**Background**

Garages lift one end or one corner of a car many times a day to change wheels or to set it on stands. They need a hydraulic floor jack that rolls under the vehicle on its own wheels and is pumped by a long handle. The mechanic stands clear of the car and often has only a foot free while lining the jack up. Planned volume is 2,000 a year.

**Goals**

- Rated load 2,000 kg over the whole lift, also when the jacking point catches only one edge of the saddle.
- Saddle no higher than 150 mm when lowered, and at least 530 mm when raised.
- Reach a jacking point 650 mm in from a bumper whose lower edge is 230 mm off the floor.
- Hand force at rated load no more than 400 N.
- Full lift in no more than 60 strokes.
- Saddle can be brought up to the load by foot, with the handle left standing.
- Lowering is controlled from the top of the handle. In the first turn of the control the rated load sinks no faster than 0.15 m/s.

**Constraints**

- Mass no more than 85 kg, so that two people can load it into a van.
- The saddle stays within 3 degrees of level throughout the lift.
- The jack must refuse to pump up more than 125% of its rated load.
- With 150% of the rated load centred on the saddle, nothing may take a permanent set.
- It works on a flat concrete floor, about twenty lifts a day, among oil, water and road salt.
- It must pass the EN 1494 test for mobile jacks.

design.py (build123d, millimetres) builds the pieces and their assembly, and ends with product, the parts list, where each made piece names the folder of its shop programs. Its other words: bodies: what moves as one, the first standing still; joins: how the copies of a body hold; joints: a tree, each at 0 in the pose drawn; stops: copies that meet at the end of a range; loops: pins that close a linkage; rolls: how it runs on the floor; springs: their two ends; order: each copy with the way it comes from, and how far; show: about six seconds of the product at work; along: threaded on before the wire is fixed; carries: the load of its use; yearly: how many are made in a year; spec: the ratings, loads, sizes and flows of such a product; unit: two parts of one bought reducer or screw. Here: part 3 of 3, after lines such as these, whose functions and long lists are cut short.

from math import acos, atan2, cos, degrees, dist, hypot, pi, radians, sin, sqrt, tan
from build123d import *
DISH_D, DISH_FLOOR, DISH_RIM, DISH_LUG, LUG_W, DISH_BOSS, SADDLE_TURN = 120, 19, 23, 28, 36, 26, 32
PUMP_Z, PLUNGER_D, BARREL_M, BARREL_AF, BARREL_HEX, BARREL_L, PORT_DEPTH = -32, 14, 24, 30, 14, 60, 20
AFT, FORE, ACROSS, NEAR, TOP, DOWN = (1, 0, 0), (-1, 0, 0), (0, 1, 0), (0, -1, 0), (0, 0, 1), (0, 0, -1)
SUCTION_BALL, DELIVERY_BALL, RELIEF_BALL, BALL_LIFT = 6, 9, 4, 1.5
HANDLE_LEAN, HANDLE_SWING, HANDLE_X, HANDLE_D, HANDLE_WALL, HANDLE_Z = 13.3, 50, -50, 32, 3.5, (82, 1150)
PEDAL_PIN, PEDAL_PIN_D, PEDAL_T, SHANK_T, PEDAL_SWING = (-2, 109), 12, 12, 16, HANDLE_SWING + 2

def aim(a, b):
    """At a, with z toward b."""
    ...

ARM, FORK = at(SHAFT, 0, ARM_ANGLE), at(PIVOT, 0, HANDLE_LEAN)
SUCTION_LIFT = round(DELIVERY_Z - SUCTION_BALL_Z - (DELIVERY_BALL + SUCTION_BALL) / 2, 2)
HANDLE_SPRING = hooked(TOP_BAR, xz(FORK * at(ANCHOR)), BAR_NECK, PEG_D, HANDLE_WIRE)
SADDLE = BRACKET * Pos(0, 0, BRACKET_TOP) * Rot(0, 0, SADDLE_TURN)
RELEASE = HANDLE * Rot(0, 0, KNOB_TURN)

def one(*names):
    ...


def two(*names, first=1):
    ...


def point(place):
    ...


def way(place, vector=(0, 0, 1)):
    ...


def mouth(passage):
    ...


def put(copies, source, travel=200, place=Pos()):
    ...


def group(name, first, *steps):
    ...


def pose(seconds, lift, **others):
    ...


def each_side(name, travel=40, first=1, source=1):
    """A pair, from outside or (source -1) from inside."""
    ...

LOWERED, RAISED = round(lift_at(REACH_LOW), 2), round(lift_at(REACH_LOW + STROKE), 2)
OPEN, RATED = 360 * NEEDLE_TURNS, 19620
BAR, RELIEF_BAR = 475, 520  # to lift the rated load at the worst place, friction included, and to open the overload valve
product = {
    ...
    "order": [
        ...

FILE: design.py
        put(two("Pivot collar"), AFT), put(one("Pivot pin"), NEAR), *each_side("Circlip 25"),
        put(one("Tail tie bar"), (1, 0, 1), 60), *each_side("Tail bolt"), put(one("Top tie bar"), TOP), put(one("Cover"), TOP), put(two("Cover washer"), TOP, 40), *each_side("Top bolt"),
        {"put": two("Handle spring"), "path": [way(aim(*HANDLE_SPRING), v) for v in ((20, 0, 0), (0, 0, 300))]},
        *each_side("Wheel shim", 60), *each_side("Front wheel", 60), *each_side("Wheel washer"), *each_side("Circlip 20"),
        *[step for k in (1, 2) for step in (  # a rivet's second head is spun on in place, leaving the wheel free
            group(f"castor {k}", [f"Castor fork-{k}"], put([f"Race cup-{k}"], TOP), put([f"Lower race-{k}", f"Upper race-{k}"], TOP), put([f"Kingpin-{k}"], TOP),
                  put([f"Circlip 16-{k + 4}"], DOWN, 60), put([f"Castor wheel-{k}"], DOWN), put([f"Castor rivet-{k}"], NEAR)),
            put([f"@castor {k}"], DOWN), put([f"Spring washer-{k}"], TOP, 30), put([f"Castor nut-{k}"], TOP, 30))],
        group("rod", one("Release rod"), put(one("Rod guide"), DOWN, 130, FORK), put(one("Guide pin"), NEAR, 30, RELEASE)),
        group("handle", one("Handle tube"), put(one("Crossbar"), NEAR, 300), put(["@rod"], DOWN, 1120, FORK), put(one("Rod pin"), NEAR),
              *each_side("Grip", 120), put(one("Knob"), TOP, 60, FORK), put(one("Knob screw"), ACROSS, 40, RELEASE)),
        put(["@handle"], TOP, 150, FORK), put(one("Clamp screw"), ACROSS, 40),
    ],

    "show": [
        pose(1.2, LOWERED, knob=OPEN / 2),
        pose(0.8, LOWERED, roll=-150),
        *[pose(0.4, lift, pedal=pedal) for lift in (-3, 7) for pedal in (PEDAL_SWING, 0)],
        *[pose(0.5, lift, handle=handle) for lift in (19, 31, RAISED) for handle in (HANDLE_SWING, 0)],
    ],
    "carries": [{"on": one("Saddle"), "newtons": RATED}],
    "spec": {
        "grams": 73000,
        "work": [{"drive": "handle", "by": "arm", "out": "plunger", "travel": 28, "newtons": round(BAR / 10 * pi * PLUNGER_D**2 / 4)},
                 {"drive": "pedal", "by": "foot", "out": "plunger", "travel": 28, "newtons": 150}],
        "loads": [{"in": name, "bar": RELIEF_BAR} for name in one("Cylinder", "Pump barrel")] + [{"joint": "handle", "newtons": 400}, {"joint": "pedal", "newtons": 800}]
        + [{"on": "Saddle-1", "newtons": RATED, "way": DOWN, "at": point(SADDLE * Pos(3 - DISH_D / 2, 0, DISH_LUG))}],  # the rated load on one lug
        "flows": [{"of": "oil", "bar": BAR, "in": mouth(source), "out": mouth(drain), "open": valve, "shut": dict.fromkeys(valve, 0), "bore": 0.5} for source, drain, valve in (
            ("delivery", "return vent", {"needle": OPEN}), ("suction", "pump", {"suction ball": SUCTION_LIFT}),
            ("pump", "delivery", {"delivery ball": BALL_LIFT}), ("pump", "overload vent", {"overload": BALL_LIFT}))],
    },
}
